Small factories, machine builders and test labs want to load machines, pack parts and feed inspection stations without building a special machine for each job. They buy from a catalogue and bolt the equipment to a bench or frame themselves. We need a six-axis articulated robot arm for them. It works with our existing separate controller, which feeds 200 V servo motors and supplies 24 V.

The arm must hold its pose when power fails, and know that pose when power returns. If control of the second or third axis is lost at full speed with full payload, the arm must be stopped mechanically. The user needs two 6 mm air lines, 15 signal wires, Ethernet and a force-sensor line at the wrist, with nothing hanging out to snag. Belts and wiring must be serviceable on site. Cost matters moderately: this is a mid-priced industrial product, and accuracy comes before the lowest price.

| Item | Target or limit |
|---|---|
| Reach, base axis to wrist centre | 1400 mm |
| Payload | 8 kg |
| Lasting load on axes 4 / 5 / 6 | 16.6 / 16.6 / 9.4 N·m |
| Repeatability | ±0.1 mm |
| Speed, axes 1–3 / 4–5 / 6 | at least 150 / 400 / 600 °/s |
| Travel, axes 1 / 4 / 5 / 6 | at least ±200 / ±180 / ±120 / ±300° |
| Mass without controller | at most 70 kg |
| Footprint with sockets, without plugs | at most 400 × 250 mm |
| Mounting | four M12 on a 160 mm square |
| Tool face | ISO 9409-1-31.5-4-M5 |
| Protection | IP40 |
| Volume | 600 a year |

---

## What 1400 mm and 8 kg ask of the joints

I set the shoulder 100 mm ahead of the base axis, the upper arm at 650 mm, and the forearm at 650 mm with a 30 mm rise. Stretched level, that gives 100 + 650 + √(650² + 30²) = 1401 mm. The flange lies 80 mm further out.

The 16.6 N·m allowed on J5 puts the payload's centre up to 16.6 / (8 × 9.81) = 0.21 m beyond the wrist centre. The payload then loads J2 with 8 × 9.81 × 1.51 = 119 N·m. The links, estimated at 15, 7, 4.5 and 2 kg from upper arm to wrist, add about 180 N·m. J2 must therefore hold about 300 N·m, and J3 about 110 N·m by the same sum.

## Where the drives and lines go

| Choice | Taken | Alternative, and why it loses |
|---|---|---|
| Reducers | Strain wave | Planetary with 1 arcmin of play: 0.00029 × 1380 = 0.4 mm at the flange from J2 alone |
| J2 motor | Beside the joint, on a belt | In line with the reducer: 86 + 130 = 216 mm from the middle plane, against 124 mm over the cover |
| Shoulder and elbow | Forks, with a second bearing opposite each reducer | One-sided: the reducer's bearing alone takes up to J1's 459 N·m sideways. Two bearings, 103 mm apart at J2, share it as 4.5 kN each |
| J5 and J6 motors | In the wrist fork | At the elbow: their shafts would fill the forearm bore that the lines need. The two motors cost J3 only 2 × 0.54 × 9.81 × 0.51 = 5.4 N·m |
| User lines | Inside | Outside: loops long enough for J1 and J4 would snag |

At shoulder and elbow, belts run on the left and wiring on the right. The right-hand pivots can then be hollow.

## Six axes, each checked against its load

Every motor runs at up to 6000 rpm. Lasting torque is the lesser of motor torque × ratios × 0.73 and what the reducer bears; J4 could give 24 N·m after the drag of its seals, but is used only to 18.

| Axis | Motor | Belt × reducer | Lasting torque / need, N·m | Speed, °/s |
|---|---|---|---|---|
| J1 | 1000 W | 1.5 × 120 | 178 / no standing load | 200 |
| J2 | 750 W | 1.8 × 120 | 370 / 300 | 167 |
| J3 | 400 W | 1.5 × 120 | 140 / 110 | 200 |
| J4 | 150 W | 1.56 × 51 | 18 / 16.6 | 450 |
| J5 | 100 W | 1 × 80 | 18 / 16.6 | 450 |
| J6 | 100 W | 1 × 50 | 11 / 9.4 | 720 |

With the arm stretched, the payload is 8 × 1.61² = 21 kg·m² about J1, and the links add about as much again. J1's 459 N·m peak gives 459 / 42 = 11 rad/s², so full speed takes about 0.3 s.

J1's bearing carries the whole arm. I estimate 1210 N·m of tilt when J2 peaks while J1 runs. One row of crossed rollers bears 850 N·m, so the unit has two rows, good for 1360 N·m.

J6's motor stands on the fork and drives through a belt and a mitre pair. It must follow J5 turn for turn to keep the flange still, which the controller has to do.

## Stopping a runaway arm

At J2, a 40 × 16 × 50 mm polyurethane block is squeezed 15 mm between a lug on the arm and an anvil on the shoulder. At 23 kN this absorbs about ½ × 23 × 15 = 173 J. At J3, a sliding lug squeezes a 24 mm block by 7 mm at 16 kN, or 56 J. Only after that does steel land on a casting.

Both blocks fall short: at J2, payload and links bring about ½ × 36 × 2.9² = 150 J, and a motor still pushing adds 800 × 15 / 103 = 117 J; at J3, the payload alone brings ½ × 8 × 0.86² × 3.5² = 36 J, and the motor 217 × 7 / 70 = 22 J. Both axes need blocks that absorb this and, on top, the energy of the rotors, of J3's links and of the falling weight, at no higher peak force, which would overload J1's bearing and the casting at J3 still more. That takes a more even force over a longer stroke, along which the motor also adds more; the room for it has to be worked out.

## Castings, covers and small pieces

The links are hollow, with bearing seats on several sides. At 600 a year, sand casting forms those inside shapes with cores and needs no costly die. All six castings part on their middle plane, with 1.2° of draft or more outside and 2 to 4 mm of stock on most machined faces. The upper arm's waist is about 103 × 112 mm with a 7 mm wall. J2's full 800 N·m would give 800,000 / 50,800 mm³ = 16 MPa there.

| Pieces | Material | Process |
|---|---|---|
| Base, shoulder, upper arm, elbow housing, forearm tube, wrist fork | Aluminium A356 | Sand cast, machined, painted |
| Wrist housing | Aluminium 6061-T6 | Milled |
| Shoulder, arm, elbow and wrist covers | ABS V0 | Injection moulded |
| Gaskets | Foam | Die cut |
| Top and bottom covers, web plate | Steel DC01 | Laser cut |
| Motor, connector and cable plates, brackets, buffer lid | Steel S235 | Laser cut, brackets bent |
| Stops | Steel S235 | Laser cut, reamed with their castings |
| Buffers | TPU, 65 Shore D | Cut from strip |
| Caps, cartridges, J4 shaft, nose ring, grease plug | Aluminium 6061-T6 | Turned |
| Input and cross shafts | 42CrMo4 | Turned, ground |
| Trunnions, tool flange; J3 stop lug | Steel C45 | Turned; milled |
| Spacer rings | Stainless 303 | Turned |
| Sleeves, liners | Acetal | Turned |
| Battery and gyro boards | FR4 | Etched |

Motors, reducers, belts, pulleys, mitre gears, bearings, seals and sockets are bought. The reducers use stock gear sets in cases made to order.

## One harness through four moving joints

The harness coils in the column and rises through J1's hollow reducer. It makes a free 390 mm turn round J2 and has 320 mm at J3. For J4, 604 mm of length takes the twist. The narrowest passage is the 22 mm bore of the J4 sleeve; the largest wrist plug, 18 × 5 mm, passes it. Beyond the base every end is a plug, ring or push-in fitting, so nothing beyond it needs soldering.

## Building and servicing it

1. Bolt the J1 reducer under the shoulder, lower both into the base and bolt from below.
2. Set the upper arm between the shoulder's ears, then the elbow in the arm's fork. Input units enter from the left, trunnions from the right.
3. Add the J4 reducer, shaft, forearm tube, wrist fork and the bench-built wrist.
4. Thread the harness, test it and close the covers.

Each motor goes in on its slotted plate, and its belt is tensioned, as its axis is built.

The J1 and J4 belts encircle the harness, which must be drawn back to change them. In the column the harness is tied to a bracket that is reached through the bottom hatch, so for J1's belt the arm must also come off its bench. I accept the drawing back for enclosed lines, but the column needs a front hatch for untying and coiling the harness in place; its size and the base's stiffness have to be worked out.

## Check against the brief

The model below still lacks the new blocks at J2 and J3 and the column's hatch; both hold up its release.

| Target | Verdict |
|---|---|
| Reach | Met: 1401 mm |
| Payload, wrist loads | Met by the torques above; J4 and J5 have only 8% in hand, and the wrist's own weight takes about half of that. J4's motor can give more, J5's can't: its efficiency and heating have to be measured, and a stronger motor found if they fall short |
| Repeatability | To be tested |
| Speed | Met: 167 °/s at the slowest main axis, 450 and 720 °/s at the wrist; J6 drops to 711 °/s while its motor also follows J5 at full speed |
| Travel | Met: ±240, ±200, ±135 and ±360°; harness life at these ends to be tested |
| Mass | Met: 63 kg |
| Footprint | Met: 352 × 200 mm |
| Mounting, tool face | Met: four 13.5 mm holes on a 160 mm square; four M5 on a 31.5 mm circle round a 40 mm spigot |
| Pose held and known | Known: met, by battery-backed encoders, while their cells last; the change interval at 0.3 mA has to be worked out. Held: to be tested; every motor has a spring-closed brake, and J2's must hold up to 300 / 216 = 1.4 N·m |
| Mechanical stop, J2 and J3 | Missed: 173 J against at least 267 J at J2, and 56 J against at least 58 J at J3; the new blocks to be tested |
| User lines | Met: all end on the wrist fork |
| On-site service | Met for five belts, J4's with the harness drawn back; missed for J1's belt and for a whole new harness, which need the arm off its bench |
| IP40 | To be tested; gaskets are squeezed from 1.5 to 1 mm |
| 600 a year | Processes chosen for it |
| Cost | Not costed; due before release |
| Existing controller | Met for 200 V motors and 24 V brakes. Open: the buyer must confirm drivers for up to 5.7 A, the encoders' 5 V and RS-485, and J6's following of J5 |

Weak spots:

- **Harness life:** the air hoses flex on an estimated 22 to 28 mm radius, where 30 mm is usual, and the twist at J4 is near its limit. The harness is a wearing part. It still needs wider loops or a hose rated for this radius, then a life test to set its change interval.
- **After a crash:** the casting round the J3 pocket may reach yield. At J2, 23 kN × 0.103 m = 2.4 kN·m exceeds the 1360 N·m chosen for J1's bearing. Both need inspection, and the buffers need renewal. That leaves the overload open: the new J2 block must push less hard or J1's bearing must be stronger, and the J3 pocket needs thicker walls or a lower force.
- **Other axes:** J1, J4, J5 and J6 have no hard stop and rely on the controller. Whether it has safety-rated axis limits must be asked of the buyer; without them J1 at least needs a stop, which isn't in the model yet.
- **Brakes:** they sit on the motors, so a broken belt lets its axis drop. Before release, each belt's margin against breaking has to be checked and an interval set for its change, and the manual must keep people from under the arm unless it is propped.

design.py (build123d, millimetres) builds the pieces and their assembly, and ends with product, the parts list, where each made piece names the folder of its shop programs. Its other words: bodies: what moves as one, the first standing still; joins: how the copies of a body hold; joints: a tree, each at 0 in the pose drawn; couples: gears, screws, belts and cables; order: each copy with the way it comes from, and how far; show: about six seconds of the product at work; stands: false if it is held, hung or bolted down; mounted: what a wall, door or bench holds; yearly: how many are made in a year; spec: the ratings, loads, sizes and flows of such a product; drives: what moves each axis; tools: tool points with their payload; harnesses: wires and cables with their ends, holds and runs, cut to length; tolerances: datums, sizes and fits that matter, by piece. Part 1 of 5:

FILE: design.py
"""Six-axis arm, 1400 mm reach, 8 kg payload.

Each link is drawn in its own frame: x forward, y to the robot's left, z up, with the upper arm upright and the
forearm level. At shoulder and elbow the belts run under the left covers, the harness under the right ones;
each wrist cover hides a belt.
"""

import functools
import math
from bisect import bisect
from collections import defaultdict, namedtuple
from itertools import accumulate

from build123d import *


# ---------------------------------------------------------------- axes
SHOULDER_OFFSET, SHOULDER_HEIGHT = 100, 472
UPPER_ARM_LENGTH = 650
ELBOW_OFFSET, FOREARM_LENGTH = 30, 650
FLANGE_DISTANCE = 80
POSE = {"J1": -60, "J2": 30, "J3": -26, "J4": 0, "J5": -27, "J6": 0}
TRAVEL = {"J1": (-240, 240), "J2": (-135, 55), "J3": (-61, 202), "J4": (-200, 200), "J5": (-135, 135), "J6": (-360, 360)}

# ---------------------------------------------------------------- shop sizes
DRAFT = 1.2  # degrees; every casting parts on its plane y = 0
STOCK = 3  # on cast faces that are machined
PLAY = 0.04  # off the diameter of a spigot or a sliding shaft
WIDE_PLAY = 0.08  # the same on the input caps, the trunnions and the J4 sleeve
TIGHT, TIGHT_SEAT = 0.009, 0.01  # a shaft in its bearing, and a bearing in its housing
SLIP = 0.02  # off the 8 mm shafts: they slide through their bearings, and retaining compound keeps the inner rings from creeping
FLOAT = 0.3  # axial room at the second bearing of an axis, for the tolerances of what lies between
LEAD = 0.5  # lead-in chamfer
SEAL_LEAD, SEAL_LEAD_ANGLE = 1.5, 20  # length and slope of the cone that leads an O-ring into its bore, ISO 3601-2
EDGE_BREAK = 0.3  # on the open edges of milled faces; drawn square
FOAM, GASKET = 1.5, 1  # a gasket as cut, and the gap to which screw tubes or spacers let it be squeezed
GASKET_SPACER = (4.1, 8, GASKET)  # DIN 988
UNC_4_40 = 2.845
PITCH = {UNC_4_40: 0.635, 3: 0.5, 4: 0.7, 5: 0.8, 6: 1, 8: 1.25, 10: 1.5, 12: 1, 16: 1.5}  # fine from M12 up

# ---------------------------------------------------------------- base
FOOT_HALF, FOOT_THICK, FOOT_CORNER = 100, 20, 10
FOOT_BOLTS, FOOT_HOLE = 80, 13.5  # four M12 on a 160 square
FOOT_PINS = [(88, -45), (88, 45)]  # 8 H7
REFERENCE_WIDTH = 96
COLUMN_R, COLUMN_FOOT_R, COLUMN_TOP, BASE_WALL = 91, 88, 250, 9
PAD_HEIGHT, PAD_FACE, PAD_WIDTH, PAD_HOLES = 150, 95, 24, (28, -52)  # lifting pads
EYE_THREAD, EYE_BOSS = 18, (22, 68)  # for M8 eye bolts DIN 580 or JIS B 1168; diameter and inner face of the bosses behind them
ORIGIN_HOLES, ORIGIN_HEIGHT = (0, 13.5), 240  # degrees round the column
BOX_REAR, BOX_HALF, BOX_TOP = 230, 76, 242  # motor and connector box
DECK_TOP, DECK_UNDER, WELL_D = 204, 190, 158  # seat of the J1 reducer
HATCH_D, BOTTOM_COVER_D, BOTTOM_COVER_THICK, BOTTOM_RECESS = 130, 168, 3, 3.5
TOP_COVER, TOP_COVER_AT, TOP_COVER_THICK = (134, 148), -162, 2
PANEL, PANEL_AT, PANEL_THICK = (144, 228), 121, 3
BASE_BRACKET_AT, BASE_BRACKET_SEAT = 73, 10

# ---------------------------------------------------------------- shoulder and upper arm
# An ear is two rounds joined by a waist. Its cover has the same outline.
Ear = namedtuple("Ear", "r length waist lean screws rim height edge seat")
SHOULDER_EAR = Ear(78, 144, 170, 35, [(0, -66), (0, 66), (144, -66), (144, 66)], 6, 22, 12, 17)
ELBOW_EAR = Ear(61, 155, 600, 8, [(0, -51), (0, 51), (144, -51), (144, 51)], 5, 17, 9, 12)
COVER_WALL = 2.5
GATE_WIDE, GATE_HIGH = 7, 2  # flat land on a cover's rim where the gate is cut off
SHOULDER_UNDER, SHOULDER_FLOOR = 252, 268
SHOULDER_LEFT, SHOULDER_RIGHT = (86, 93, 101), (78, 86, 93)  # from the middle plane: inner face, floor, rim
SADDLE = [(112, 296), (76, 372), (47, 397), (4, 427), (-75, 388)]  # roof between the ears, x and z
SHOULDER_REAR, SHOULDER_LEDGE = 60, 274
HOOD, HOOD_AT, HOOD_DEPTH = (132, 116), 335, 28  # rear cover
HOOD_SKIRT, HOOD_BLEND = 8, 2
HOOD_SCREWS, HOOD_SEAT = [(u, v) for u in (-54, 54) for v in (-42, 22)], 12
HUB_R, HUB_LEFT, HUB_RIGHT = 85, 70, 76
HUB_WEB = 6  # inner face of the wall that the J2 output is bolted to
ARM_WALL = 7
ARM_ROWS = [  # height, rear, front, half width, fullness
    (18, -80, 80, 68, 7), (50, -80, 78, 68, 7), (85, -80, 73, 68, 6.5), (120, -79, 63, 67, 5.5),
    (160, -77, 50, 64, 4), (200, -71, 39, 59, 2.9), (255, -68, 35, 56, 2.5), (300, -71, 35, 59, 2.6),
    (340, -76, 38, 66, 3.1), (375, -81, 43, 75, 4.3), (410, -84, 45, 81, 6), (450, -82, 42, 82, 7), (496, -79, 37, 82, 7)]
FORK_EAR = (64, 72, 90)  # inner face, floor, rim
CROTCH_AT, CROTCH_R, CROTCH_FOOT = (-21, 480), 56, 432
CROTCH_FLAT, CROTCH_FLAT_ANGLE = 88.5, 208.5  # clears the top of the forearm at the end of its overrun
J3_WINDOW, J3_WINDOW_CORNER, J3_WINDOW_WALL = (66, 63), 8, 4  # cored for the J3 motor; one corner stops that far short of the flat
J3_RELIEF, J3_RELIEF_DEEP = 20, 6.5  # that corner is milled out, as deep as the motor's flange needs
USER_BOSS_AT, USER_BOSS_D, USER_BOSS_FACE = (48, 127), 15, 66  # on both front corners, above the hub
BOSS_BLEND_END = (14, 190)  # a tapering rib runs each of them out up the arm
# The buffers land within a degree past the end of the travel, and stop the stretched arm with 8 kg and its unbraked drive from full speed.
#   J2: over 15 mm with 23 kN. Each lies behind the steel stop, between a lug on the arm and an anvil on the shoulder.
#   J3: over 7 mm with 16 kN. The stop strikes a lug that slides between the two, in a pocket under the left cover.
# Only then does the J2 stop land on the shoulder's ear, for which its ends are skewed, or the J3 lug on the end of its window.
Stop = namedtuple("Stop", "inner outer start end skew thick screws size dowels dowel")
Buffer = namedtuple("Buffer", "wide high long")
J2_STOP, J2_STOP_SEAT = Stop(93, 113, -38, 28, 45, 15, (-30.5, -5, 20.5), 6, (-18, 8), (10, 30)), 86
J3_STOP = Stop(61, 79, -24, 54.5, 5, 6, (-12, 42.5), 5, (-1, 31.5), (10, 16))
DOWEL_OVER, DOWEL_HOLE_UNDER = 0.01, 0.02  # the stops' dowels are m6; one undersize reamer goes through stop and casting together
J2_BUFFER, J3_BUFFER, BUFFER_CORNER = Buffer(40, 16, 50), Buffer(38, 13, 24), 1.5
J2_BUFFER_ANGLES = (-40, 30)  # an outer screw of the stop passes through each
J2_LUG = J2_STOP._replace(inner=88.5, outer=123, start=-28, end=18)
ANVIL_ANGLE, ANVIL_LONG, ANVIL_FACE = 49, 35, 71.5  # the angle from the ear to the middle of a buffer as it lands
J3_POCKET, J3_POCKET_AT, J3_POCKET_CORNER, J3_POCKET_FLOOR = (48, 92), 82, 4.5, 69
J3_LUG, J3_LUG_AT, J3_LUG_CORNER, J3_LUG_STROKE, J3_LUG_PLAY = (24, 20), (-12, -4), 3.2, 7, 0.2  # its stem, from the pocket's middle
J3_LID, J3_LID_SEAT, J3_LID_THICK, J3_LID_SCREWS = (70, 96), 86, 5, [(u, v) for u in (-29, 29) for v in (-35, 35)]

# ---------------------------------------------------------------- elbow and forearm
ELBOW_FRONT, ELBOW_REAR, ELBOW_HALF, ELBOW_TOP, ELBOW_WALL = 100, 52, 56, 87, 5
ELBOW_ROWS = [  # x, half width, bottom, top, bevel across, bevel down, corner radius
    (-58, 58, -62, 81, 20, 26, 8), (-30, 58, -62, 87, 21, 28, 6), (0, 58, -62, 88, 22, 30, 5), (28, 58, -61, 88, 22, 30, 5),
    (52, 58, -53, 88, 22, 30, 5), (76, 58, -31, 87, 22, 30, 5), (90, 58, -27, 87, 22, 30, 5), (106, 58, -27, 87, 22, 30, 5)]
DOME_ROWS = [
    (-99, 42, -16, 8, 5, 6, 6), (-96, 48, -32, 24, 9, 12, 10), (-90, 52, -47, 41, 13, 17, 12), (-82, 54, -55, 55, 15, 20, 12),
    (-72, 55, -58.5, 67, 17, 22, 10), (-62, 55.5, -60.5, 76, 18, 23, 9), (-52, 56, -62, 82, 18, 24, 8)]
DOME_SCREWS, DOME_SEAT = [(-40, -36), (40, -36), (-44, 52), (44, 52)], 8
LAMP_AT = 0
TUBE_FRONT, TUBE_FLANGE, TUBE_SPIGOT = 438, 12, 4
TUBE_ROWS = [  # x, half width, half height, bevel across, bevel down, corner radius
    (90, 56, 57, 20, 28, 5), (112, 56, 57, 20, 28, 5), (170, 53, 53, 21, 26, 9), (240, 48, 48, 25, 27, 26), (290, 45, 45, 26, 26, 42),
    (325, 45, 44, 26, 26, 42), (360, 51, 47, 26, 25, 28), (395, 62, 52, 25, 22, 10), (420, 67, 54, 24, 21, 5), (446, 68, 54, 24, 21, 5)]
TUBE_ROOM = [
    (80, 39, 39, 23, 23, 36), (112, 39, 39, 23, 23, 36), (150, 47, 47, 36, 36, 12), (240, 42, 42, 26, 26, 28), (290, 40, 40, 23, 23, 36),
    (325, 40, 39, 23, 23, 36), (360, 45, 42, 23, 22, 24), (395, 55, 46, 22, 19, 12), (420, 60, 48, 21, 18, 10)]
TUBE_SCREWS = [(u, v) for u in (-35, 35) for v in (-42, 42)]
SCOOP_R = 7.5
TUBE_PAD, TUBE_PAD_AT, TUBE_PAD_UNDER = (36, 30), 225, 52  # low flat pad underneath

# ---------------------------------------------------------------- wrist
FORK_REAR, FORK_HALF, FORK_NOSE_R, FORK_TOP, FORK_WALL = 210, 43, 48, 54, 5
FORK_FLARE = (-95, -120)
CHEEK, FORK_WEB, FORK_BACK = 35, 86, 200  # inner face of the cheeks, front of the web, inside of the rear wall
FORK_PAD, FORK_PAD_STOCK, FORK_SPOT_FACE = 62, 2, 55  # under the screws of the J4 shaft
WRIST_MOTOR_Z, MOTOR_WINDOW = -22, (92, 43)
PLUG_WINDOWS = [(-186, -157), (-150, -102)]  # a post between them carries the bar that the motor plates are screwed to
WRIST_COVER_WALL, WRIST_COVER_SEAT = 2, 9
WRIST_COVER_ROWS = [  # x, half height, height of the skirt, half height of the face, depth
    (0, 48, 9, 39, 15), (-45, 48, 9, 39, 15), (-95, 48, 8, 34, 23), (-120, 54, 5, 33, 26), (-210, 54, 5, 33, 26)]
WRIST_COVER_SCREWS = [(41, 0), (0, -41), (0, 41), (-84, -41), (-84, 41), (-201, -44), (-201, 44)]
RECESS_START, RECESS_END, RECESS_UNDER, RECESS_FLOOR = -48, -116, 8, 8  # step that holds a user socket
SIDE_SOCKET_AT, SIDE_SOCKET, SIDE_SOCKET_SCREWS = (-110, 24), (8, 22, 25), [(21, -6), (21, 6)]
SOCKET_WINDOW_ROOM, SHUT_OFF = 2, 5  # the core forms this window, and shuts on the cavity at that angle
AIR_ELBOWS, USER_SOCKET_AT = [(-138, -26), (-138, 26)], -182
WEB_PLATE, WEB_PLATE_THICK, WEB_SCREWS = (60, 84), 1.5, [(u, v) for u in (-20, 20) for v in (-36, 36)]
WRIST_R, WRIST_HALF, WRIST_FRONT, WRIST_CORNER, BARREL_D, BARREL_END = 45, 33, 41, 5, 67, 73
J6_SEAT, GEAR_ROOM_D, CARTRIDGE_D, CARTRIDGE_PCD, CARTRIDGE_SEAT = 46, 24, 46, 38, 26
AXIAL_SEAT, AXIAL_FLANGE = 42.5, (47, 3)  # the cartridge of the J6 input shaft
GREASE_PLUG_AT, GREASE_PLUG_D, GREASE_SCREW_AT = 16, 8, 25.5
MITRE_MODULE, MITRE_TEETH, MITRE_FACE, MITRE_BACK, MITRE_HUB = 1, 20, 4.3, 19, 16
TOOL_D, TOOL_SPIGOT, TOOL_RECESS, TOOL_PCD, TOOL_PIN = 62, 40, 20, 31.5, 5  # ISO 9409-1-31.5-4-M5
TOOL_SPIGOT_HIGH = 6.5  # the standard asks for 6 of cylinder
SPIGOT_UNDER, RECESS_OVER = 0.02, 0.01  # the middles of 40 h8 and 20 H7; these and the pin hole are kept free of nickel

# ---------------------------------------------------------------- drives
BEARINGS = {"MR105": (5, 10, 4), "688": (8, 16, 5), "6900": (10, 22, 6), "6901": (12, 24, 6), "6002": (15, 32, 9), "6805": (25, 37, 7),
            "6811": (55, 72, 9), "6813": (65, 85, 10), "6816": (80, 100, 10)}
CIRCLIPS = {8: (7.6, 0.8, 1.5, 3.2), 12: (11.5, 1, 1.8, 3.3), 15: (14.3, 1, 2.2, 3.6)}  # DIN 471: groove, thickness, width, height of the lugs
END_WASHERS = {4: (4.3, 20, 1.5), 6: (6.4, 25, 1.5)}
Motor = namedtuple("Motor", "side stator brake encoder flange pilot pcd screw shaft reach plug journal key end_screw rear_sockets", defaults=[None, 0, 0])
# Flanges and pilots are the usual 80, 60 and 40 frames, ordered with short shafts: keyed and tapped on the 80 and 60, with two flats on the 40.
MOTOR_1000 = Motor(80, 88, 32, 22, 8, 70, 90, 5, 19, 20, "Mini-Fit 2x4", 25, (6, 14), 6)
MOTOR_750 = MOTOR_1000._replace(stator=76, rear_sockets=30)
MOTOR_400 = Motor(60, 68, 30, 20, 6, 50, 70, 4, 14, 27, "Mini-Fit 2x4", 17, (5, 20), 4, 20)  # its sockets look at the opening under the right cover
MOTOR_100 = Motor(40, 52, 22, 16, 5, 30, 46, 3, 8, 13, "Micro-Fit 2x4", 9)
MOTOR_150 = MOTOR_100._replace(stator=64)
MOTOR_SHOULDER = 3
ENCODER_PLUG, DATA_PLUG, USER_PLUG, LAMP_PLUG = "DF11 2x3", "DF11 2x5", "DF11 2x8", "JST SM 2"
PLUGS = {"Mini-Fit 2x4": (18, 9.6, 9), "Micro-Fit 2x4": (12.9, 6.9, 6), "DF11 2x3": (8, 5, 4.5), "DF11 2x5": (12, 5, 4.5), "DF11 2x8": (18, 5, 4.5)}
FLAT = 0.5  # depth of the flats that set screws bear on
Plate = namedtuple("Plate", "motor size corner thick slots screw outline", defaults=[None])
PLATE_80 = Plate(MOTOR_1000, (82, 115), 24, 6, [(u, v) for u in (-18, 18) for v in (-50, 50)], 5)
PLATE_60 = Plate(MOTOR_400, (62, 88), 18, 4, [(u, v) for u in (-12, 12) for v in (-38, 38)], 4)
PLATE_J4 = Plate(MOTOR_150, (42, 42), 4, 3, [(-7, -27), (4, 27)], 4)
# A wrist motor's heat goes into the fork through its plate, which lies on bare metal on three sides of the window.
PLATE_WRIST = Plate(MOTOR_100, None, 3, 4, [(28.5, 3), (15, 27.5), (-13, 27.5)], 4,
                    [(-22, -27), (-4, -27), (23, -21), (25, -9), (36, -9), (36, 34), (-22, 34)])
SLOT_TRAVEL = 3
Belt = namedtuple("Belt", "pitch width length driven driver level")  # level: the pulleys' inner faces, along the joint's axis
BELTS = {"J1": Belt(5, 15, 475, 45, 30, 165), "J2": Belt(5, 15, 500, 54, 30, 103), "J3": Belt(5, 10, 480, 36, 24, 92),
         "J4": Belt(3, 6, 240, 50, 32, 32.5), "J5": Belt(3, 6, 426, 32, 32, 47.5), "J6": Belt(3, 6, 336, 32, 32, 47.5)}
Groove = namedtuple("Groove", "pitch_line deep root flank tip back")  # pitch line over the tips, depth, radius, angle, radius, belt's back
HTD = {5: Groove(0.57, 2.16, 1.56, 6, 0.48, 1.7), 3: Groove(0.38, 1.22, 0.89, 9, 0.3, 1.2)}  # ISO 13050, profile H
PULLEY_RIM, BELT_PLAY = 0.75, 0.5
J1_MOTOR_SEAT, J4_MOTOR_FACE = 155, 28
# Tightening its belt presses the J4 motor on a soft pad, which leads its 25 W of heat into the elbow housing at 0.7 K/W.
HEAT_PAD, HEAT_PAD_GAP, HEAT_PAD_AT = (28, 50), 3, -35

# The reducers have stock gear sets in cases made to order: their bolt circles and pilots are not all a catalogue's.
# Hat-type strain wave units: an outer ring with the flexspline, an inner ring with the circular spline.
# The inner ring's face is z = 0, the outer ring lies from z = step to z = length.
Hat = namedtuple("Hat", "d length step outer_bolts inner_d inner_bolts wave_d bore rows", defaults=[1])
Bolts = namedtuple("Bolts", "pcd count size phase")
# The crossed rollers of J1 carry the whole arm: 320 N m of tilt from the weights, 1010 at the peak of J2, and 1210 while J1 runs as well.
# One row of a size 40 ring bears 850 N m, so this ring has two, which together bear 1.6 times as much: 1360.
J1_REDUCER, J1_PILOT = Hat(170, 51, 11, Bolts(158, 12, 6, 15), 140, Bolts(118, 12, 6, 15), 100, 45, rows=2), 88
J4_REDUCER, J4_PILOT = Hat(90, 36, 12, Bolts(84, 12, 3, 15), 72, Bolts(65, 8, 3, 22.5), 50, 32), 54
J5_REDUCER = Hat(80, 19, 4, Bolts(74, 8, 3, 22.5), 59, Bolts(52, 8, 3, 22.5), 42, 14)
J1_BORE, J4_BORE, J4_SEAT, J5_FACE, J5_PILOT = 36, 27, 66, 34, 44
# Cup-type units: a flanged case with the circular spline, and an output flange with the flexspline.
# The case's input face is z = 0, the output's face z = -length.
Cup = namedtuple("Cup", "d flange body length bolts output_d output_thick output_bolts wave_d wave_width pilot bearing tip_bearing")
J2_REDUCER = Cup(160, 15, 127, 66, Bolts(122, 12, 6, 15), 100, 20, Bolts(68, 8, 10, 22.5), 100, 18, 104, "6002", "6901")
J3_REDUCER = Cup(107, 10, 86, 47, Bolts(96, 10, 5, 0), 63, 15, Bolts(42, 8, 8, 22.5), 62, 13, 67, "6901", "6900")
J6_REDUCER = Cup(64, 19, 64, 23, Bolts(58, 8, 3, 0), 52, 7, Bolts(47, 8, 3, 22.5), 42, 6, 44, None, None)
Input = namedtuple("Input", "reducer cap_d cap_from cap_to collar seal key end_screw")
J2_INPUT = Input(J2_REDUCER, 142, 7, 15, 20, (20, 32, 7), (5, 10), 6)
J3_INPUT = Input(J3_REDUCER, 110, 0, 8, 16, (16, 24, 5), (4, 8), 4)
CAP_SPIGOT, CAP_LIP, CAP_CORD = 5, 1, 1.5
Trunnion = namedtuple("Trunnion", "bearing collar flange_d bore bolts")
J2_TRUNNION = Trunnion("6816", 86, 112, 70, Bolts(100, 6, 5, 30))
J3_TRUNNION = Trunnion("6813", 70, 88, 59, Bolts(79, 6, 4, 0))
TRUNNION_FLANGE, LINER_WALL, LINER_BEAD, LINER_SLIT = 4, 1.5, 0.8, 6
J4_SHAFT_D, J4_SHAFT_BORE, J4_COLLAR, FORK_BOLTS = 42, 32, 58, Bolts(44, 6, 5, 0)  # a 6 mm driver passes the collar
SUPPORT_PILOT, SUPPORT_D, SUPPORT_BOLTS, WRIST_CAP_FLANGE = 50, 68, Bolts(60, 4, 3, 45), 2.5
SPACER, SMALL_KEY, WRIST_WAVE_HUB = 3, (2, 6), (14, 9)
J4_SEAL, J5_SEAL, CROSS_SEAL = (32, 42, 4), (10, 16, 4), (8, 14, 4)
O_RINGS = {"J5 cap": (41, 1.5), "J5 face": (44, 1), "J5 case": (64, 1.5), "J6 case": (48, 1.5), "Cartridge": (22, 1)}  # bore, cord
GLAND_DEEP, GLAND_WIDE = 0.8, 1.4  # an O-ring's groove, in cords

# ---------------------------------------------------------------- harness and boards
BRACKET_WIDTH, BRACKET_THICK, BRACKET_BEND, BRACKET_HOLES = 34, 3, 3, [(0, -11), (0, 11)]
CABLE_PLATE_REACH = 56
Bracket = namedtuple("Bracket", "foot leg angle")  # screws to the leg, seat to the tie, turn of the tie's bridge
BASE_BRACKET, SHOULDER_BRACKET, ELBOW_BRACKET = Bracket(13, 28, 90), Bracket(14, 54, 90), Bracket(13, 19, 62)
SHOULDER_BRACKET_AT, ELBOW_BRACKET_AT, ELBOW_BRACKET_SEAT = (28, 287.5), (43, 26), 48
S_PLATE_AT, EAR_TIE_AT, EAR_TIE_ANGLE, HUB_POST = 76, 156, -15, 6
HUB_PLATE = Bracket(0, CABLE_PLATE_REACH, -75)  # flat
SLIDE_PAD, SLIDE_PAD_THICK, SLIDE_PAD_AT = (100, 75), 2, 45  # the loop of the harness at J3 glides on it, inside the right cover
TIE_POST, TIE_POST_AT, TIE_POST_EYE = (12, 6), (-169, 16), 6  # cast under the fork's roof; x and z of its lower end
BOARD_THICK, BOARD_POST = 1.6, 6
BATTERY_BOARD, BATTERY_BOARD_AT, BATTERY_HOLES = (46, 80), (-22, 329), [(u, v) for u in (-19, 19) for v in (-36, 36)]
CELL_HOLDERS, HOLDER_PEGS = [(-13.6, 24), (3.9, 24)], [(6, -2.75), (-6, -49.2)]
GYRO_BOARD, GYRO_BOARD_AT, GYRO_HOLES = (34, 50), (-30, 14), [(u, v) for u in (-12, 12) for v in (-20, 20)]
DSUB_HOLES, DSUB_CUTOUT = [(-16.65, 0), (16.65, 0)], (28, 11)  # IEC 60807-3, shell A, 15 contacts
JACK_POST, JACK_POST_HIGH, JACK_POST_STUD = 4.75, 6, 6  # across flats; tapped 4-40 UNC for the jackscrews of the user's plug
RECEPTACLE_D, RECEPTACLE_FLANGE, RECEPTACLE_HOLES = 44.5, (50.8, 3.2), 39.7  # MIL-DTL-5015, shell 28
M12_THREAD, M12_FLAT, M12_NUT = 16, 7, (19, 3)  # IEC 61076-2-101 and -109, for rear mounting
PANEL_POWER, PANEL_SIGNAL, PANEL_USER = (24, 50), (24, -8), (-26, 80)
PANEL_DATA, PANEL_AIR = [(-30, 52), (-30, 26), (-30, 0)], [(-30, -40), (-30, -66)]
PANEL_EARTH = (24, 88)
TIE_MOUNT, TIE_MOUNT_HIGH, TIE_MOUNTS_AT = (19, 19), 5, [(-160, -1, 130), (-140, 1, 128)]  # x, side, z


# ================================================================ frames and patterns
def frame(origin, z, x):
    return Location(Plane(origin, x_dir=x, z_dir=z))


def polar(r, angle):
    return r * math.cos(math.radians(angle)), r * math.sin(math.radians(angle))


def circle_of(bolts):
    return [polar(bolts.pcd / 2, bolts.phase + k * 360 / bolts.count) for k in range(bolts.count)]


def shifted(points, u=0, v=0):
    return [(a + u, b + v) for a, b in points]


def corners(size, inset):
    return [(a * (size[0] / 2 - inset), b * (size[1] / 2 - inset)) for a in (-1, 1) for b in (-1, 1)]


def housing_bore(number):
    return BEARINGS[number][1] - TIGHT_SEAT


def pitch_radius(pitch, teeth):
    return pitch * teeth / math.tau


def centres(belt):
    """The centre distance at which a stock belt is tight."""
    straight = belt.length - belt.pitch * (belt.driven + belt.driver) / 2
    step = pitch_radius(belt.pitch, belt.driven - belt.driver)
    return (straight + math.sqrt(straight**2 - 8 * step**2)) / 4


def ear_frames(origin, ear):
    """Left and right frames on a joint's axis: z outward, x along the ear toward the motor."""
    x, z = polar(1, 270 - ear.lean)
    return frame(origin, (0, 1, 0), (x, 0, z)), frame(origin, (0, -1, 0), (x, 0, z))


ORIGIN, FLIP = (0, 0, 0), Rot(180, 0, 0)
UP, DOWN = Location(), frame(ORIGIN, (0, 0, -1), (1, 0, 0))
FRONT, REAR = frame(ORIGIN, (1, 0, 0), (0, 1, 0)), frame(ORIGIN, (-1, 0, 0), (0, -1, 0))
LEFT, RIGHT = frame(ORIGIN, (0, 1, 0), (-1, 0, 0)), frame(ORIGIN, (0, -1, 0), (1, 0, 0))
J2_LEFT, J2_RIGHT = ear_frames((SHOULDER_OFFSET, 0, SHOULDER_HEIGHT), SHOULDER_EAR)
J3_LEFT, J3_RIGHT = ear_frames((0, 0, UPPER_ARM_LENGTH), ELBOW_EAR)
ARM_LEFT, ARM_RIGHT = frame(ORIGIN, (0, 1, 0), (0, 0, 1)), frame(ORIGIN, (0, -1, 0), (0, 0, 1))
J4_AXIS = Pos(0, 0, ELBOW_OFFSET) * FRONT
SPAN = {joint: centres(belt) for joint, belt in BELTS.items()}
J4_BELT = J4_AXIS * Rot(0, 0, -100)  # x toward the motor
J5_BELT = LEFT * Rot(0, 0, math.degrees(math.asin(WRIST_MOTOR_Z / SPAN["J5"])))
J6_BELT = RIGHT * Rot(0, 0, 180 - math.degrees(math.asin(WRIST_MOTOR_Z / SPAN["J6"])))
J5_MOTOR_X, J6_MOTOR_X = (-math.sqrt(SPAN[joint] ** 2 - WRIST_MOTOR_Z**2) for joint in ("J5", "J6"))
# Each link has an earth screw of its own, on a machined face that is kept free of paint. The wire leaves along x
EARTH_SEATS = {"Base": Pos(-197, -52, 216) * Rot(0, 0, 90), "Shoulder": REAR * Pos(-20, 379, SHOULDER_REAR),
               "Upper arm": J3_RIGHT * Pos(112, -34, FORK_EAR[1]) * Rot(0, 0, 15), "Elbow housing": REAR * Pos(-22, 52, ELBOW_REAR) * Rot(0, 0, -55),
               "Wrist fork": LEFT * Pos(193, 30, FORK_HALF) * Rot(0, 0, 180)}


# ================================================================ outlines and lofts
def rounded_wire(points, radii):
    """A closed polygon in the plane z = 0 with a radius at each corner, as far as its sides allow."""
    points = [Vector(*p) for p in points]
    radii = radii if isinstance(radii, (list, tuple)) else [radii] * len(points)
    turns = []
    for k, (corner, r) in enumerate(zip(points, radii)):
        if not r:
            turns.append((corner,) * 3)
            continue
        after = (k + 1) % len(points)
        back, on = points[k - 1] - corner, points[after] - corner
        half = math.radians(back.get_angle(on)) / 2
        reach = min(r / math.tan(half), back.length * (0.48 if radii[k - 1] else 0.95), on.length * (0.48 if radii[after] else 0.95))
        inward = (back.normalized() + on.normalized()).normalized() * (reach * math.tan(half) * (1 / math.sin(half) - 1))
        turns.append((corner + back.normalized() * reach, corner + inward, corner + on.normalized() * reach))
    edges = []
    for turn, following, r in zip(turns, turns[1:] + turns[:1], radii):
        edges += [Edge.make_three_point_arc(*turn)] if r else []
        edges.append(Edge.make_line(turn[2], following[0]))
    return Wire(edges)


def rounded(points, radii=0):
    face = Face(rounded_wire(points, radii))
    return face if face.normal_at().Z > 0 else -face


def oblong(size, r, centre=(0, 0)):
    with BuildSketch() as sketch:
        with Locations(centre):
            if 2 * r == size[0]:
                SlotOverall(size[1], size[0], rotation=90)
            elif r:
                RectangleRounded(*size, r)
            else:
                Rectangle(*size)
    return sketch.face()


def disc(d, centre=(0, 0)):
    return Face(Wire.make_circle(d / 2, Plane((*centre, 0))))


def ear_outline(ear, grow=0):
    r, waist, middle = ear.r + grow, ear.waist - grow, ear.length / 2
    rise = math.sqrt((r + waist) ** 2 - middle**2)
    u, v = middle * r / (r + waist), rise * r / (r + waist)
    with BuildSketch() as sketch:
        with BuildLine():
            ThreePointArc((u, v), (-r, 0), (u, -v))
            ThreePointArc((u, -v), (middle, waist - rise), (ear.length - u, -v))
            ThreePointArc((ear.length - u, -v), (ear.length + r, 0), (ear.length - u, v))
            ThreePointArc((ear.length - u, v), (middle, rise - waist), (u, v))
        make_face()
    return sketch.face()


def stop_radius(stop):
    return (stop.inner + stop.outer) / 2


def on_stop(stop, angles):
    return [polar(stop_radius(stop), angle) for angle in angles]


def sector(stop, grow=0):
    inner, outer, wider = stop.inner - grow, stop.outer + grow, math.degrees(grow / stop.outer)
    aside = stop_radius(stop) * math.sin(math.radians(stop.skew))
    outside, inside = ([polar(r, a) for a in (stop.start - more, (stop.start + stop.end) / 2, stop.end + more)]
                       for r in (outer, inner) for more in [wider + stop.skew - math.degrees(math.asin(aside / r))])
    with BuildSketch() as sketch:
        with BuildLine():
            ThreePointArc(*outside)
            Line(outside[2], inside[2])
            ThreePointArc(*inside[::-1])
            Line(inside[0], outside[0])
        make_face()
        fillet(sketch.vertices(), 1.5 + grow)
    return sketch.face()


def prism(face, start, end, at=UP, taper=0):
    """The face drawn from level start to level end of a frame, narrowing by taper."""
    face = Pos(0, 0, start) * face
    way = Vector(0, 0, end - start)
    return at * (Solid.extrude_taper(face if end > start else -face, way, taper) if taper else Solid.extrude(face, way))


def drafted(face, behind, ahead, at=RIGHT):
    """A prism across the parting plane, with draft to both sides. In the frame RIGHT the face is drawn in x and z."""
    return prism(face, 0, ahead, at, DRAFT).fuse(prism(face, 0, -behind, at, DRAFT)).solid()


def even(rows, count):
    """Rows at even steps, on curves that pass through the given ones and never overshoot them."""
    steps = [math.hypot(b[0] - a[0], max(abs(v - u) for u, v in zip(a[1:4], b[1:4]))) for a, b in zip(rows, rows[1:])]
    rates = [[(v - u) / h for u, v in zip(a, b)] for a, b, h in zip(rows, rows[1:], steps)]
    slopes = [rates[0], *([2 * p * q / (p + q) if p * q > 0 else 0 for p, q in zip(a, b)] for a, b in zip(rates, rates[1:])), rates[-1]]
    out = []
    for i in range(count):
        s, k = i * sum(steps) / (count - 1), 0
        while k < len(steps) - 1 and s > steps[k]:
            s, k = s - steps[k], k + 1
        t, h = s / steps[k], steps[k]
        out.append([(1 + 2 * t) * (1 - t) ** 2 * a + t * (1 - t) ** 2 * h * p + t * t * (3 - 2 * t) * b + t * t * (t - 1) * h * q
                    for a, b, p, q in zip(rows[k], rows[k + 1], slopes[k], slopes[k + 1])])
    return out


def oval(z, rear, front, half, fullness):
    """A section of the upper arm: 2 is an ellipse, 7 nearly square. Both halves lean in from the parting."""
    middle, depth, lean = (rear + front) / 2, (front - rear) / 2, half * math.tan(math.radians(1.5 * DRAFT))
    turns = [k * math.pi / 400 for k in range(401)]
    rise = [abs(math.sin(t)) ** (2 / fullness) if 0 < k < 400 else 0 for k, t in enumerate(turns)]
    edges = []
    for y in (half, -half):
        fine = [Vector(middle + (depth - lean * r) * math.copysign(abs(math.cos(t)) ** (2 / fullness), math.cos(t)), y * r, z) for t, r in zip(turns, rise)]
        run = [0, *accumulate((b - a).length for a, b in zip(fine, fine[1:]))]
        spots = [(bisect(run, s := run[-1] * k / 14) - 1, s) for k in range(1, 14)]
        points = [fine[0], *(fine[i] + (fine[i + 1] - fine[i]) * ((s - run[i]) / (run[i + 1] - run[i])) for i, s in spots), fine[-1]]
        ways = [Vector(-lean, way * y, 0).normalized() * (run[-1] / 14) for way in (1, -1)]
        edges.append(Edge.make_spline(points, ways, parameters=list(range(15)), scale=False))
    return Wire(edges)


def octagon(x, half, bottom, top, across, down, r):
    """A section of the elbow or forearm: a bevelled square whose top and bottom fall away from the parting."""
    fall = (half - across) * math.tan(math.radians(1.5 * DRAFT))
    side = [(half - across, bottom + fall), (half, bottom + down), (half, top - down), (half - across, top - fall)]
    points = [(0, bottom), *side, (0, top), *((-u, v) for u, v in side[::-1])]
    return FRONT * Pos(0, 0, x) * rounded_wire(points, [0, r, r, r, r] * 2)


def lofted(section, rows, count):
    return Solid.make_loft([section(*row) for row in even(rows, count)])


# ================================================================ machined features
# Each lies in a frame whose z points toward the spindle; levels are measured along that z.
Facing = namedtuple("Facing", "name frame level size centre", defaults=[(0, 0)])
Pocket = namedtuple("Pocket", "name frame top floor size radius centre", defaults=[(0, 0)])
Bore = namedtuple("Bore", "name frame d top floor cored fit centre", defaults=[0, False, (0, 0)])
Backface = namedtuple("Backface", "name frame d level bore")
Spigot = namedtuple("Spigot", "name frame d top floor reach")
SealLead = namedtuple("SealLead", "name frame d top centre")
Holes = namedtuple("Holes", "name frame top points d depth kind through sink")
BACKFACE_WIDTH, DRILL_POINT = 6, 140


def tapped(name, at, top, points, size, depth, through=False):
    return Holes(name, at, top, points, size, depth, "tap", through, None)


def reamed(name, at, top, points, d, depth, through=False):
    return Holes(name, at, top, points, d, depth, "ream", through, None)


def clearance(size):
    return {3: 3.4, 4: 4.5, 5: 5.5, 6: 6.6, 8: 9, 10: 11, 12: FOOT_HOLE}[size]


def drilled(name, at, top, points, size, depth, sink=None):
    """Clearance holes right through; sink is a counterbore's diameter and depth."""
    return Holes(name, at, top, points, clearance(size), depth, "drill", True, sink)


def countersunk(name, at, top, points, size, depth):
    return Holes(name, at, top, points, clearance(size), depth, "countersink", True, (round(2.24 * size, 1), 0))  # ISO 10642


def earth_cuts(link, stock=0):
    at = EARTH_SEATS[link]
    return [*([Pocket("earth seat", at, stock, 0, (30, 14), 6.5, (8, 0))] if stock else []), tapped("earth", at, 0, [(0, 0)], 4, 9, True)]


def drill_for(holes):
    """Diameter of the drill, and the depth to which it cuts its full diameter."""
    if holes.kind == "tap":
        return round(holes.d - PITCH[holes.d] + 0.001, 1), holes.depth + (3.7 if holes.through else 3) * PITCH[holes.d]
    if holes.kind == "ream":
        return round(holes.d - 0.2, 1), holes.depth + 0.6 + 0.5 * holes.through
    return holes.d, holes.depth + 0.5 * holes.through


def spun(points):
    """The solid that a half section (radius, z) sweeps round z."""
    with BuildPart() as solid:
        with BuildSketch(Plane.XZ):
            add(rounded(points))
        revolve(axis=Axis.Z)
    return solid.part.solid()


def hole_form(holes):
    r, (drill, deep) = holes.d / 2, drill_for(holes)
    mouth = [(0, 1), (r, 1)]
    if holes.sink:
        mouth = [(0, 1), (holes.sink[0] / 2, 1), (holes.sink[0] / 2, -holes.sink[1]), (r, -holes.sink[1] or r - holes.sink[0] / 2)]
    full = holes.depth + holes.through * (2 * PITCH[holes.d] if holes.kind == "tap" else 0.5)
    pilot = [(drill / 2, -full), (drill / 2, -deep)] if drill < holes.d else []
    return spun([*mouth, (r, -full), *pilot, (0, -deep - drill / 2 / math.tan(math.radians(DRILL_POINT / 2)))])


def machine(features):
    """Cuts the features from the part that is being built."""
    for f in features:
        if isinstance(f, Facing):
            add(prism(oblong(f.size, 0, f.centre), f.level, f.level + 4 * STOCK, f.frame), mode=Mode.SUBTRACT)
        elif isinstance(f, Pocket):
            add(prism(oblong(f.size, f.radius, f.centre), f.floor, f.top + 1, f.frame), mode=Mode.SUBTRACT)
        elif isinstance(f, Backface):
            add(prism(disc(f.d), f.level - BACKFACE_WIDTH, f.level, f.frame), mode=Mode.SUBTRACT)
        elif isinstance(f, Spigot):
            r = f.d / 2
            add(f.frame * spun([(r, f.floor), (f.reach, f.floor), (f.reach, f.top + 1), (r - LEAD - 1, f.top + 1), (r, f.top - LEAD)]), mode=Mode.SUBTRACT)
        elif isinstance(f, SealLead):
            mouth = f.d / 2 + SEAL_LEAD * math.tan(math.radians(SEAL_LEAD_ANGLE))
            add(f.frame * Pos(*f.centre, f.top) * spun([(0, -SEAL_LEAD), (f.d / 2, -SEAL_LEAD), (mouth, 0), (0, 0)]), mode=Mode.SUBTRACT)
        elif isinstance(f, Bore):
            r = f.d / 2
            mouth = [(r, f.top - LEAD), (r + LEAD + 0.2, f.top + 0.2), (0, f.top + 0.2)] if f.fit else [(r, f.top + 1), (0, f.top + 1)]
            add(f.frame * Pos(*f.centre) * spun([(0, f.floor), (r, f.floor), *mouth]), mode=Mode.SUBTRACT)
        else:
            form = hole_form(f)
            with Locations(*(f.frame * Pos(u, v, f.top) for u, v in f.points)):
                add(form, mode=Mode.SUBTRACT)


# ================================================================ base
def box_plan(inset, rear):
    half = COLUMN_R - 4 - inset
    return rounded([(-20, -half), (-20, half), (-rear, BOX_HALF - inset), (-rear, inset - BOX_HALF)], [0, 0, inset, inset])


def on_box_wall(x, side, z):
    """A frame on the inside of the motor box's side wall."""
    inset = BASE_WALL - 1
    slope = (COLUMN_R - 4 - BOX_HALF) / (BOX_REAR - 30)
    return frame((x, side * (COLUMN_R - 4 - inset + slope * (x + 20)), z), (slope, -side, 0), (1, side * slope, 0))


def bolt_niches(grow):
    """Room for the rear foot bolts and their key."""
    niches = []
    for side in (-1, 1):
        plan = [(-60 + grow, 63 - grow), (-50 + grow, 110), (-108 - grow, 110), (-104 - grow, 63 - grow)]
        roof = [(0, FOOT_THICK - 4 - 3 * grow), (120, FOOT_THICK - 7 - 3 * grow), (120, 150 + grow), (0, 50 + grow)]
        upright = prism(rounded([(x, side * y) for x, y in plan], [8 + grow, 0, 0, 8 + grow]), -20, 170)
        niches.append(upright & prism(rounded([(side * y, z) for y, z in roof]), -130, -30, FRONT))
    return niches


@functools.cache
def base_skin():
    with BuildPart() as skin:
        add(spun([(0, -10), (COLUMN_FOOT_R, -10), (COLUMN_R, COLUMN_TOP + 10), (0, COLUMN_TOP + 10)]).rotate(Axis.Z, 180))
        add(prism(box_plan(0, BOX_REAR), -10, COLUMN_TOP + 10) & drafted(oblong((300, 2 * BOX_TOP + 8), 4, (-130, 0)), 100, 100))
        add(bolt_niches(0), mode=Mode.SUBTRACT)
        plan = [(FOOT_HALF - 1, 0), (FOOT_HALF - 3.5, FOOT_HALF), (3.5 - FOOT_HALF, FOOT_HALF)]
        plan = rounded(plan + [(-x, -y) for x, y in plan], [0, FOOT_CORNER, FOOT_CORNER] * 2)
        add(prism(plan, -10, 40) & drafted(oblong((300, 2 * FOOT_THICK + 7), 0), 110, 110))
        add(drafted(oblong((20, 2 * FOOT_THICK), 2, (FOOT_HALF - 7, 0)), REFERENCE_WIDTH / 2, REFERENCE_WIDTH / 2))
        add(drafted(rounded([(-BOX_REAR - 4, -4), (120, -4), (120, COLUMN_TOP + 4), (-BOX_REAR - 4, COLUMN_TOP + 4)]), 110, 110), mode=Mode.INTERSECT)
        pad = oblong((PAD_HOLES[0] - PAD_HOLES[1] + PAD_WIDTH + 6, PAD_WIDTH + 6), PAD_WIDTH / 2 + 2, (sum(PAD_HOLES) / 2, PAD_HEIGHT))
        add([prism(pad, side * 72, side * PAD_FACE, RIGHT, 7) for side in (-1, 1)])
        add(prism(oblong((50, 30), 5, (-5, 190)), 78, 93, RIGHT, 5))  # seat of the rating plate
    return skin.part


@functools.cache
def base_room():
    motor = -SPAN["J1"]
    with BuildPart() as room:
        add(prism(box_plan(BASE_WALL - 1, BOX_REAR - 10), 8, BOX_TOP - 10))
        add(prism(disc(2 * COLUMN_R - 2), DECK_UNDER - STOCK, COLUMN_TOP), mode=Mode.SUBTRACT)
        add(bolt_niches(BASE_WALL - 1), mode=Mode.SUBTRACT)
        add([prism(oblong((64, 50), 6, (motor, y)), J1_MOTOR_SEAT - 12, J1_MOTOR_SEAT + STOCK) for y in (-68, 68)], mode=Mode.SUBTRACT)
        inner = COLUMN_FOOT_R - BASE_WALL + 1
        add(spun([(0, -12), (HATCH_D / 2, -12), (HATCH_D / 2, 20), (inner, 26), (inner + 1, DECK_UNDER - 9), (inner - 5, DECK_UNDER - STOCK),
                  (J1_PILOT / 2 - STOCK, DECK_UNDER - STOCK), (J1_PILOT / 2 - STOCK, DECK_TOP + STOCK), (WELL_D / 2, DECK_TOP + STOCK),
                  (WELL_D / 2 + 4, DECK_TOP + 8), (WELL_D / 2 + 4, COLUMN_TOP + 12), (0, COLUMN_TOP + 12)]))
        add(prism(oblong((112, 122), 12, (-154, 0)), BOX_TOP - 20, COLUMN_TOP + 12))
        add(prism(oblong((PANEL[0] - 36, PANEL[1] - 32), 10, (0, PANEL_AT)), BOX_REAR - 20, BOX_REAR + 12, REAR))
        add([prism(disc(EYE_BOSS[0], (x, PAD_HEIGHT)), side * EYE_BOSS[1], side * PAD_FACE, RIGHT) for x in PAD_HOLES for side in (-1, 1)], mode=Mode.SUBTRACT)
        add(prism(oblong((36, 18), 4, (-10, 0)), -9, 2, EARTH_SEATS["Base"]), mode=Mode.SUBTRACT)
    return room.part


BOTTOM_SCREWS = circle_of(Bolts(154, 6, 3, 30))
TOP_SCREWS = corners(TOP_COVER, 7)
PANEL_SCREWS = [(u, v) for u in (-63, 63) for v in (-105, 0, 105)]
BASE_CUTS = [
    Facing("foot", DOWN, 0, (345, 210), (-65, 0)),
    Bore("bottom cover recess", DOWN, BOTTOM_COVER_D + 1, 0, -BOTTOM_RECESS, HATCH_D),
    Pocket("bracket seat", DOWN, -BOTTOM_RECESS, -BASE_BRACKET_SEAT, (30, 38), 5.5, (67.5, 0)),
    tapped("bottom cover", DOWN, -BOTTOM_RECESS, BOTTOM_SCREWS, 3, 8),
    tapped("bracket", DOWN, -BASE_BRACKET_SEAT, shifted(BRACKET_HOLES, BASE_BRACKET_AT), 4, 7.5),
    drilled("foot bolts", DOWN, 0, corners((2 * FOOT_BOLTS, 2 * FOOT_BOLTS), 0), 12, FOOT_THICK + 3),
    reamed("foot pins", DOWN, 0, FOOT_PINS, 8, 10),
    Facing("column top", UP, COLUMN_TOP, (190, 190)),
    Pocket("top cover seat", UP, BOX_TOP + 4, BOX_TOP, (152, 196), 11, (-169, 0)),
    Bore("J1 well", UP, J1_REDUCER.d + 2, COLUMN_TOP, DECK_TOP + J1_REDUCER.step - 9, WELL_D + 8),
    Bore("deck", UP, J1_REDUCER.inner_d + 8, DECK_TOP + STOCK, DECK_TOP, J1_PILOT - 2 * STOCK),
    Bore("J1 pilot", UP, J1_PILOT, DECK_TOP, DECK_UNDER - 4, J1_PILOT - 2 * STOCK, True),
    Backface("deck underside", UP, J1_REDUCER.inner_bolts.pcd + 14, DECK_UNDER, J1_PILOT),
    drilled("J1 case", UP, DECK_TOP, circle_of(J1_REDUCER.inner_bolts), 6, DECK_TOP - DECK_UNDER),
    Pocket("motor ledges", UP, J1_MOTOR_SEAT + STOCK, J1_MOTOR_SEAT, (86, 118), 11, (-SPAN["J1"], 0)),
    tapped("motor plate", UP, J1_MOTOR_SEAT, shifted(PLATE_80.slots, -SPAN["J1"]), 5, 12, True),
    tapped("top cover", UP, BOX_TOP, shifted(TOP_SCREWS, TOP_COVER_AT), 4, 10, True),
    *earth_cuts("Base", 2),
    tapped("panel", REAR, BOX_REAR, shifted(PANEL_SCREWS, 0, PANEL_AT), 4, 12, True),
    Facing("reference face", FRONT, FOOT_HALF, (110, 30), (0, 10)),
    *(tapped("origin mark", Rot(0, 0, angle) * FRONT, COLUMN_R, [(0, ORIGIN_HEIGHT)], 4, 5, True) for angle in ORIGIN_HOLES),
    *(cut for at, way in ((LEFT, -1), (RIGHT, 1)) for cut in (
        Pocket("front bolt land", at, FOOT_HALF, FOOT_BOLTS - 14, (44, 20), 6.5, (way * (FOOT_BOLTS + 4), FOOT_THICK + 10)),
        Pocket("rear bolt land", at, FOOT_HALF, FOOT_BOLTS - 14, (38, 20), 6.5, (-way * (FOOT_BOLTS + 2), FOOT_THICK + 10)),
        tapped("lifting eyes", at, PAD_FACE, [(way * x, PAD_HEIGHT) for x in PAD_HOLES], 8, EYE_THREAD)))]


def make_base():
    with BuildPart() as base:
        add(base_skin())
        add(base_room(), mode=Mode.SUBTRACT)
        machine(BASE_CUTS)
    return base.part


# ================================================================ shoulder
def tray(ear, floor, rim, at, bosses):
    """The room under an ear's cover, less the bosses of its screws."""
    with BuildSketch() as plan:
        add(ear_outline(ear, -ear.rim))
        with Locations(*((u, v + math.copysign(6, v)) for u, v in bosses)):
            SlotOverall(23, 11, rotation=90, mode=Mode.SUBTRACT)
    return prism(plan.face(), floor, rim + 12, at)


def above_saddle(drop=0):
    return rounded([*shifted(SADDLE[:2], -drop, -drop / 2), *shifted(SADDLE[2:], 0, -1.2 * drop), (-75, 580), (210, 580), (210, SADDLE[0][1] - drop / 2)],
                   [0, 10, 80, 30, 0, 0, 0, 0])


@functools.cache
def shoulder_skin():
    rear, under = -SHOULDER_REAR, SHOULDER_UNDER - 4
    with BuildPart() as skin:
        add(drafted(ear_outline(SHOULDER_EAR, 2), SHOULDER_RIGHT[2] + STOCK, SHOULDER_LEFT[2] + STOCK, J2_LEFT))
        add(prism(above_saddle(), -SHOULDER_LEFT[0] - 1, SHOULDER_RIGHT[0], RIGHT), mode=Mode.SUBTRACT)
        add(prism(disc(2 * SHOULDER_EAR.r - 4), SHOULDER_LEFT[0] - STOCK, SHOULDER_LEFT[0] + 2, J2_LEFT))  # seat of the reducer
        for side in (-1, 1):
            anvil = oblong((J2_BUFFER.wide, ANVIL_LONG), 2, (stop_radius(J2_STOP), -side * (J2_BUFFER.long + ANVIL_LONG) / 2))
            add(prism(anvil, ANVIL_FACE, SHOULDER_LEFT[0] + 2, J2_LEFT * Rot(0, 0, side * ANVIL_ANGLE)))
        profile = rounded([(-100, under), (100, under), (100, 340), (rear + 6, 340), (rear + 6, SHOULDER_LEDGE), (-100, SHOULDER_LEDGE)])
        add(prism(disc(2 * COLUMN_R), under - 5, 345) & drafted(profile, 100, 100))
        add(drafted(rounded([(rear - 4, 262), (0, 262), (0, 420), (rear - 4, 397)], [0, 0, 0, 4]), HOOD[0] / 2 + 2, HOOD[0] / 2 + 2))
        add(drafted(rounded([(84, under + 1), (103, under + 1), (103, 270), (84, 302)], [0, 0, 6, 0]), 10, 10))  # origin pointer
    return skin.part

@functools.cache
def shoulder_room():
    ear, motor = SHOULDER_EAR, (SPAN["J2"], 0)
    with BuildSketch() as window:
        add(oblong((54, 90), 8, (31, HOOD_AT + 4)))
        with Locations(*((u + math.copysign(6, u), v + HOOD_AT) for u, v in HOOD_SCREWS)):
            SlotOverall(24, 12, mode=Mode.SUBTRACT)
    with BuildPart() as room:
        add(prism(disc(2 * (ear.r - ear.rim - 1), (ear.length, 0)), -SHOULDER_RIGHT[1] - 4, SHOULDER_LEFT[0] - 5, J2_LEFT))
        add(prism(above_saddle(7), -100, 100, RIGHT), mode=Mode.SUBTRACT)
        add([prism(oblong((11, 23), 5, (u, v + math.copysign(6, v))), 76, 100, J2_RIGHT) for u, v in ear.screws[2:]], mode=Mode.SUBTRACT)
        add(prism(disc(2 * COLUMN_R - 20), SHOULDER_FLOOR, 332) & prism(oblong((160, 200), 0, (90 - SHOULDER_REAR, 0)), 260, 340))
        add(prism(disc(J1_BORE - 6), SHOULDER_UNDER - 14, SHOULDER_FLOOR + 1))
        add(prism(window.face(), 10, SHOULDER_REAR + 12, REAR))
        add(prism(oblong((MOTOR_750.side + 7, MOTOR_750.side + 4), 10, motor), -SHOULDER_RIGHT[0] / 2 - 5, 100, J2_LEFT))
        add(prism(disc(J2_REDUCER.pilot - 2 * STOCK), SHOULDER_LEFT[0] - 8, 100, J2_LEFT))
        add(prism(disc(J2_TRUNNION.collar - 2 * STOCK), SHOULDER_RIGHT[0] - 4, 100, J2_RIGHT))
        add(tray(ear, SHOULDER_LEFT[1] + 2, SHOULDER_LEFT[2], J2_LEFT, ear.screws[2:]))
        add(tray(ear, SHOULDER_RIGHT[1] + 2, SHOULDER_RIGHT[2], J2_RIGHT, ear.screws))
    return room.part


J1_TOP = DECK_TOP + J1_REDUCER.length
J1_PIN, J2_PIN, J3_PIN, J4_PIN = (60, 0), (43, 0), (27.5, 0), (0, 22)  # dowels that clock the links
DIAMOND_SHANK, DIAMOND_HEAD, DIAMOND_PLAY = 5.2, 4.8, 0.03  # of the relieved pins that clock J2 and J4, each shut in between two blind holes
J1_PIN_SLOT = (5, 7)  # it points at the axis: the seat centres the reducer, and the dowel only clocks it
SHOULDER_CUTS = [
    Facing("underside", DOWN, -SHOULDER_UNDER, (210, 190), (6, 0)),
    Bore("J1 seat", DOWN, J1_REDUCER.d, -SHOULDER_UNDER, -J1_TOP, J1_BORE - 6, True),
    Bore("sleeve recess", DOWN, 54.5, -J1_TOP, -J1_TOP - 3, J1_BORE - 6),
    tapped("J1 output", DOWN, -J1_TOP, circle_of(J1_REDUCER.outer_bolts), 6, 11.5),
    Pocket("J1 dowel slot", DOWN * Pos(*J1_PIN) * Rot(0, 0, 90), -J1_TOP, -J1_TOP - 6, J1_PIN_SLOT, J1_PIN_SLOT[0] / 2),
    Facing("left rim", J2_LEFT, SHOULDER_LEFT[2], (310, 165), (SHOULDER_EAR.length / 2, 0)),
    Bore("cap seat", J2_LEFT, J2_INPUT.cap_d + 1, SHOULDER_LEFT[1] + 2, SHOULDER_LEFT[1], J2_REDUCER.pilot - 2 * STOCK),
    Bore("J2 pilot", J2_LEFT, J2_REDUCER.pilot, SHOULDER_LEFT[1], SHOULDER_LEFT[0] - 4, J2_REDUCER.pilot - 2 * STOCK, True),
    Backface("J2 reducer seat", J2_LEFT, J2_REDUCER.d - 2, SHOULDER_LEFT[0], J2_REDUCER.pilot),
    Pocket("motor plate seat", J2_LEFT, SHOULDER_LEFT[1] + 2, SHOULDER_LEFT[1], (89, 117), 24, (SPAN["J2"], 0)),
    drilled("J2 case", J2_LEFT, SHOULDER_LEFT[1], circle_of(J2_REDUCER.bolts), 6, 10),
    tapped("motor plate", J2_LEFT, SHOULDER_LEFT[1], shifted(PLATE_80.slots, SPAN["J2"]), 5, 12, True),
    tapped("left cover", J2_LEFT, SHOULDER_LEFT[2], SHOULDER_EAR.screws[2:], 4, 10.5),
    Facing("right rim", J2_RIGHT, SHOULDER_RIGHT[2], (310, 165), (SHOULDER_EAR.length / 2, 0)),
    Bore("trunnion seat", J2_RIGHT, J2_TRUNNION.flange_d + 2, SHOULDER_RIGHT[1] + 2, SHOULDER_RIGHT[1], J2_TRUNNION.collar - 2 * STOCK),
    Bore("trunnion bore", J2_RIGHT, J2_TRUNNION.collar, SHOULDER_RIGHT[1], SHOULDER_RIGHT[0] - 1, J2_TRUNNION.collar - 2 * STOCK, True),
    Pocket("cable plate seat", J2_RIGHT, SHOULDER_RIGHT[1] + 2, SHOULDER_RIGHT[1], (64, 38), 6.5, (S_PLATE_AT + 21, 0)),
    tapped("trunnion", J2_RIGHT, SHOULDER_RIGHT[1], circle_of(J2_TRUNNION.bolts), 5, 8, True),
    tapped("cable plate", J2_RIGHT, SHOULDER_RIGHT[1], shifted(BRACKET_HOLES, S_PLATE_AT), 4, 8, True),
    tapped("right cover", J2_RIGHT, SHOULDER_RIGHT[2], SHOULDER_EAR.screws, 4, 10.5),
    Pocket("hood seat", REAR, SHOULDER_REAR + 4, SHOULDER_REAR, (236, 130), 11, (0, SHOULDER_LEDGE + 67)),
    tapped("hood", REAR, SHOULDER_REAR, shifted(HOOD_SCREWS, 0, HOOD_AT), 4, 10, True),
    *earth_cuts("Shoulder"),
    tapped("battery board", REAR, SHOULDER_REAR, shifted(BATTERY_HOLES, *BATTERY_BOARD_AT), 3, 10, True),
    tapped("bracket", REAR, SHOULDER_REAR, [(SHOULDER_BRACKET_AT[0] + v, SHOULDER_BRACKET_AT[1]) for _, v in BRACKET_HOLES], 4, 10, True)]


def make_shoulder():
    with BuildPart() as shoulder:
        add(shoulder_skin())
        add(shoulder_room(), mode=Mode.SUBTRACT)
        machine(SHOULDER_CUTS)
    return shoulder.part


# ================================================================ upper arm
def above_flat(wall):
    return Pos(0, UPPER_ARM_LENGTH) * Rot(0, 0, CROTCH_FLAT_ANGLE) * oblong((80, 30), 0, (100, CROTCH_FLAT + wall - 15))


def above_crotch(wall=0):
    """All that lies above the round bottom of the elbow fork, in x and z."""
    (x, z), r = CROTCH_AT, CROTCH_R - wall
    out, up = polar(r, 12)
    foot = out + (z + up - CROTCH_FOOT + 30) * math.tan(math.radians(12))
    with BuildSketch() as sketch:
        with BuildLine():
            ThreePointArc((x - out, z + up), (x, z + r), (x + out, z + up))
            Polyline((x + out, z + up), (x + foot, CROTCH_FOOT - 30), (90, CROTCH_FOOT - 30), (90, 740), (-120, 740),
                     (-120, CROTCH_FOOT - 30), (x - foot, CROTCH_FOOT - 30), (x - out, z + up))
        make_face()
        add(above_flat(wall))
    return sketch.face()


def stop_pad(stop, at, root, top):
    return Solid.make_loft([at * Pos(0, 0, level) * sector(stop._replace(skew=0), grow).outer_wire() for level, grow in ((root, 2.5), (top, 0.5))], ruled=True)


def boss_blend(side):
    (x, z), (end, top), half = USER_BOSS_AT, BOSS_BLEND_END, USER_BOSS_D / 2 - 1
    levels = ((40, half, 3), (USER_BOSS_FACE - 1, half - 2, 1))
    rib = Solid.make_loft([Wire.make_polygon([(x - a, side * y, z), (x + a, side * y, z), (end + b, side * y, top), (end - b, side * y, top)]) for y, a, b in levels], ruled=True)
    return rib.split(Plane((x, side * (USER_BOSS_FACE - 1.5), z), z_dir=(0, -side, -0.2)))


@functools.cache
def upper_arm_skin():
    with BuildPart() as skin:
        add(lofted(oval, ARM_ROWS, 22))
        add(drafted(ear_outline(ELBOW_EAR, 2), FORK_EAR[2] + STOCK, FORK_EAR[2] + STOCK, J3_LEFT))
        add(prism(above_crotch(), -FORK_EAR[0], FORK_EAR[0], RIGHT), mode=Mode.SUBTRACT)
        fall = HUB_RIGHT * math.tan(math.radians(DRAFT))
        hub = spun([(0, -HUB_RIGHT - STOCK), (HUB_R + 1 - fall, -HUB_RIGHT - STOCK), (HUB_R + 1, 0), (HUB_R + 1 - fall, HUB_LEFT + STOCK), (0, HUB_LEFT + STOCK)])
        add(ARM_LEFT * Rot(0, 0, 180) * hub)
        add(stop_pad(J2_STOP, ARM_LEFT, 44, HUB_LEFT + 2))
        add(stop_pad(J2_LUG, ARM_LEFT, 50, J2_STOP_SEAT + 2))
        add([prism(disc(USER_BOSS_D, USER_BOSS_AT), side * 44, side * USER_BOSS_FACE, RIGHT, 3) for side in (-1, 1)])
        add([boss_blend(side) for side in (-1, 1)])
    return skin.part


J2_OUTPUT = SHOULDER_LEFT[0] - J2_REDUCER.length
ON_J3_POCKET, J3_CAP_ROOM = J3_LEFT * Pos(J3_POCKET_AT, 0), disc(J3_INPUT.cap_d + 3, (-J3_POCKET_AT, 0))
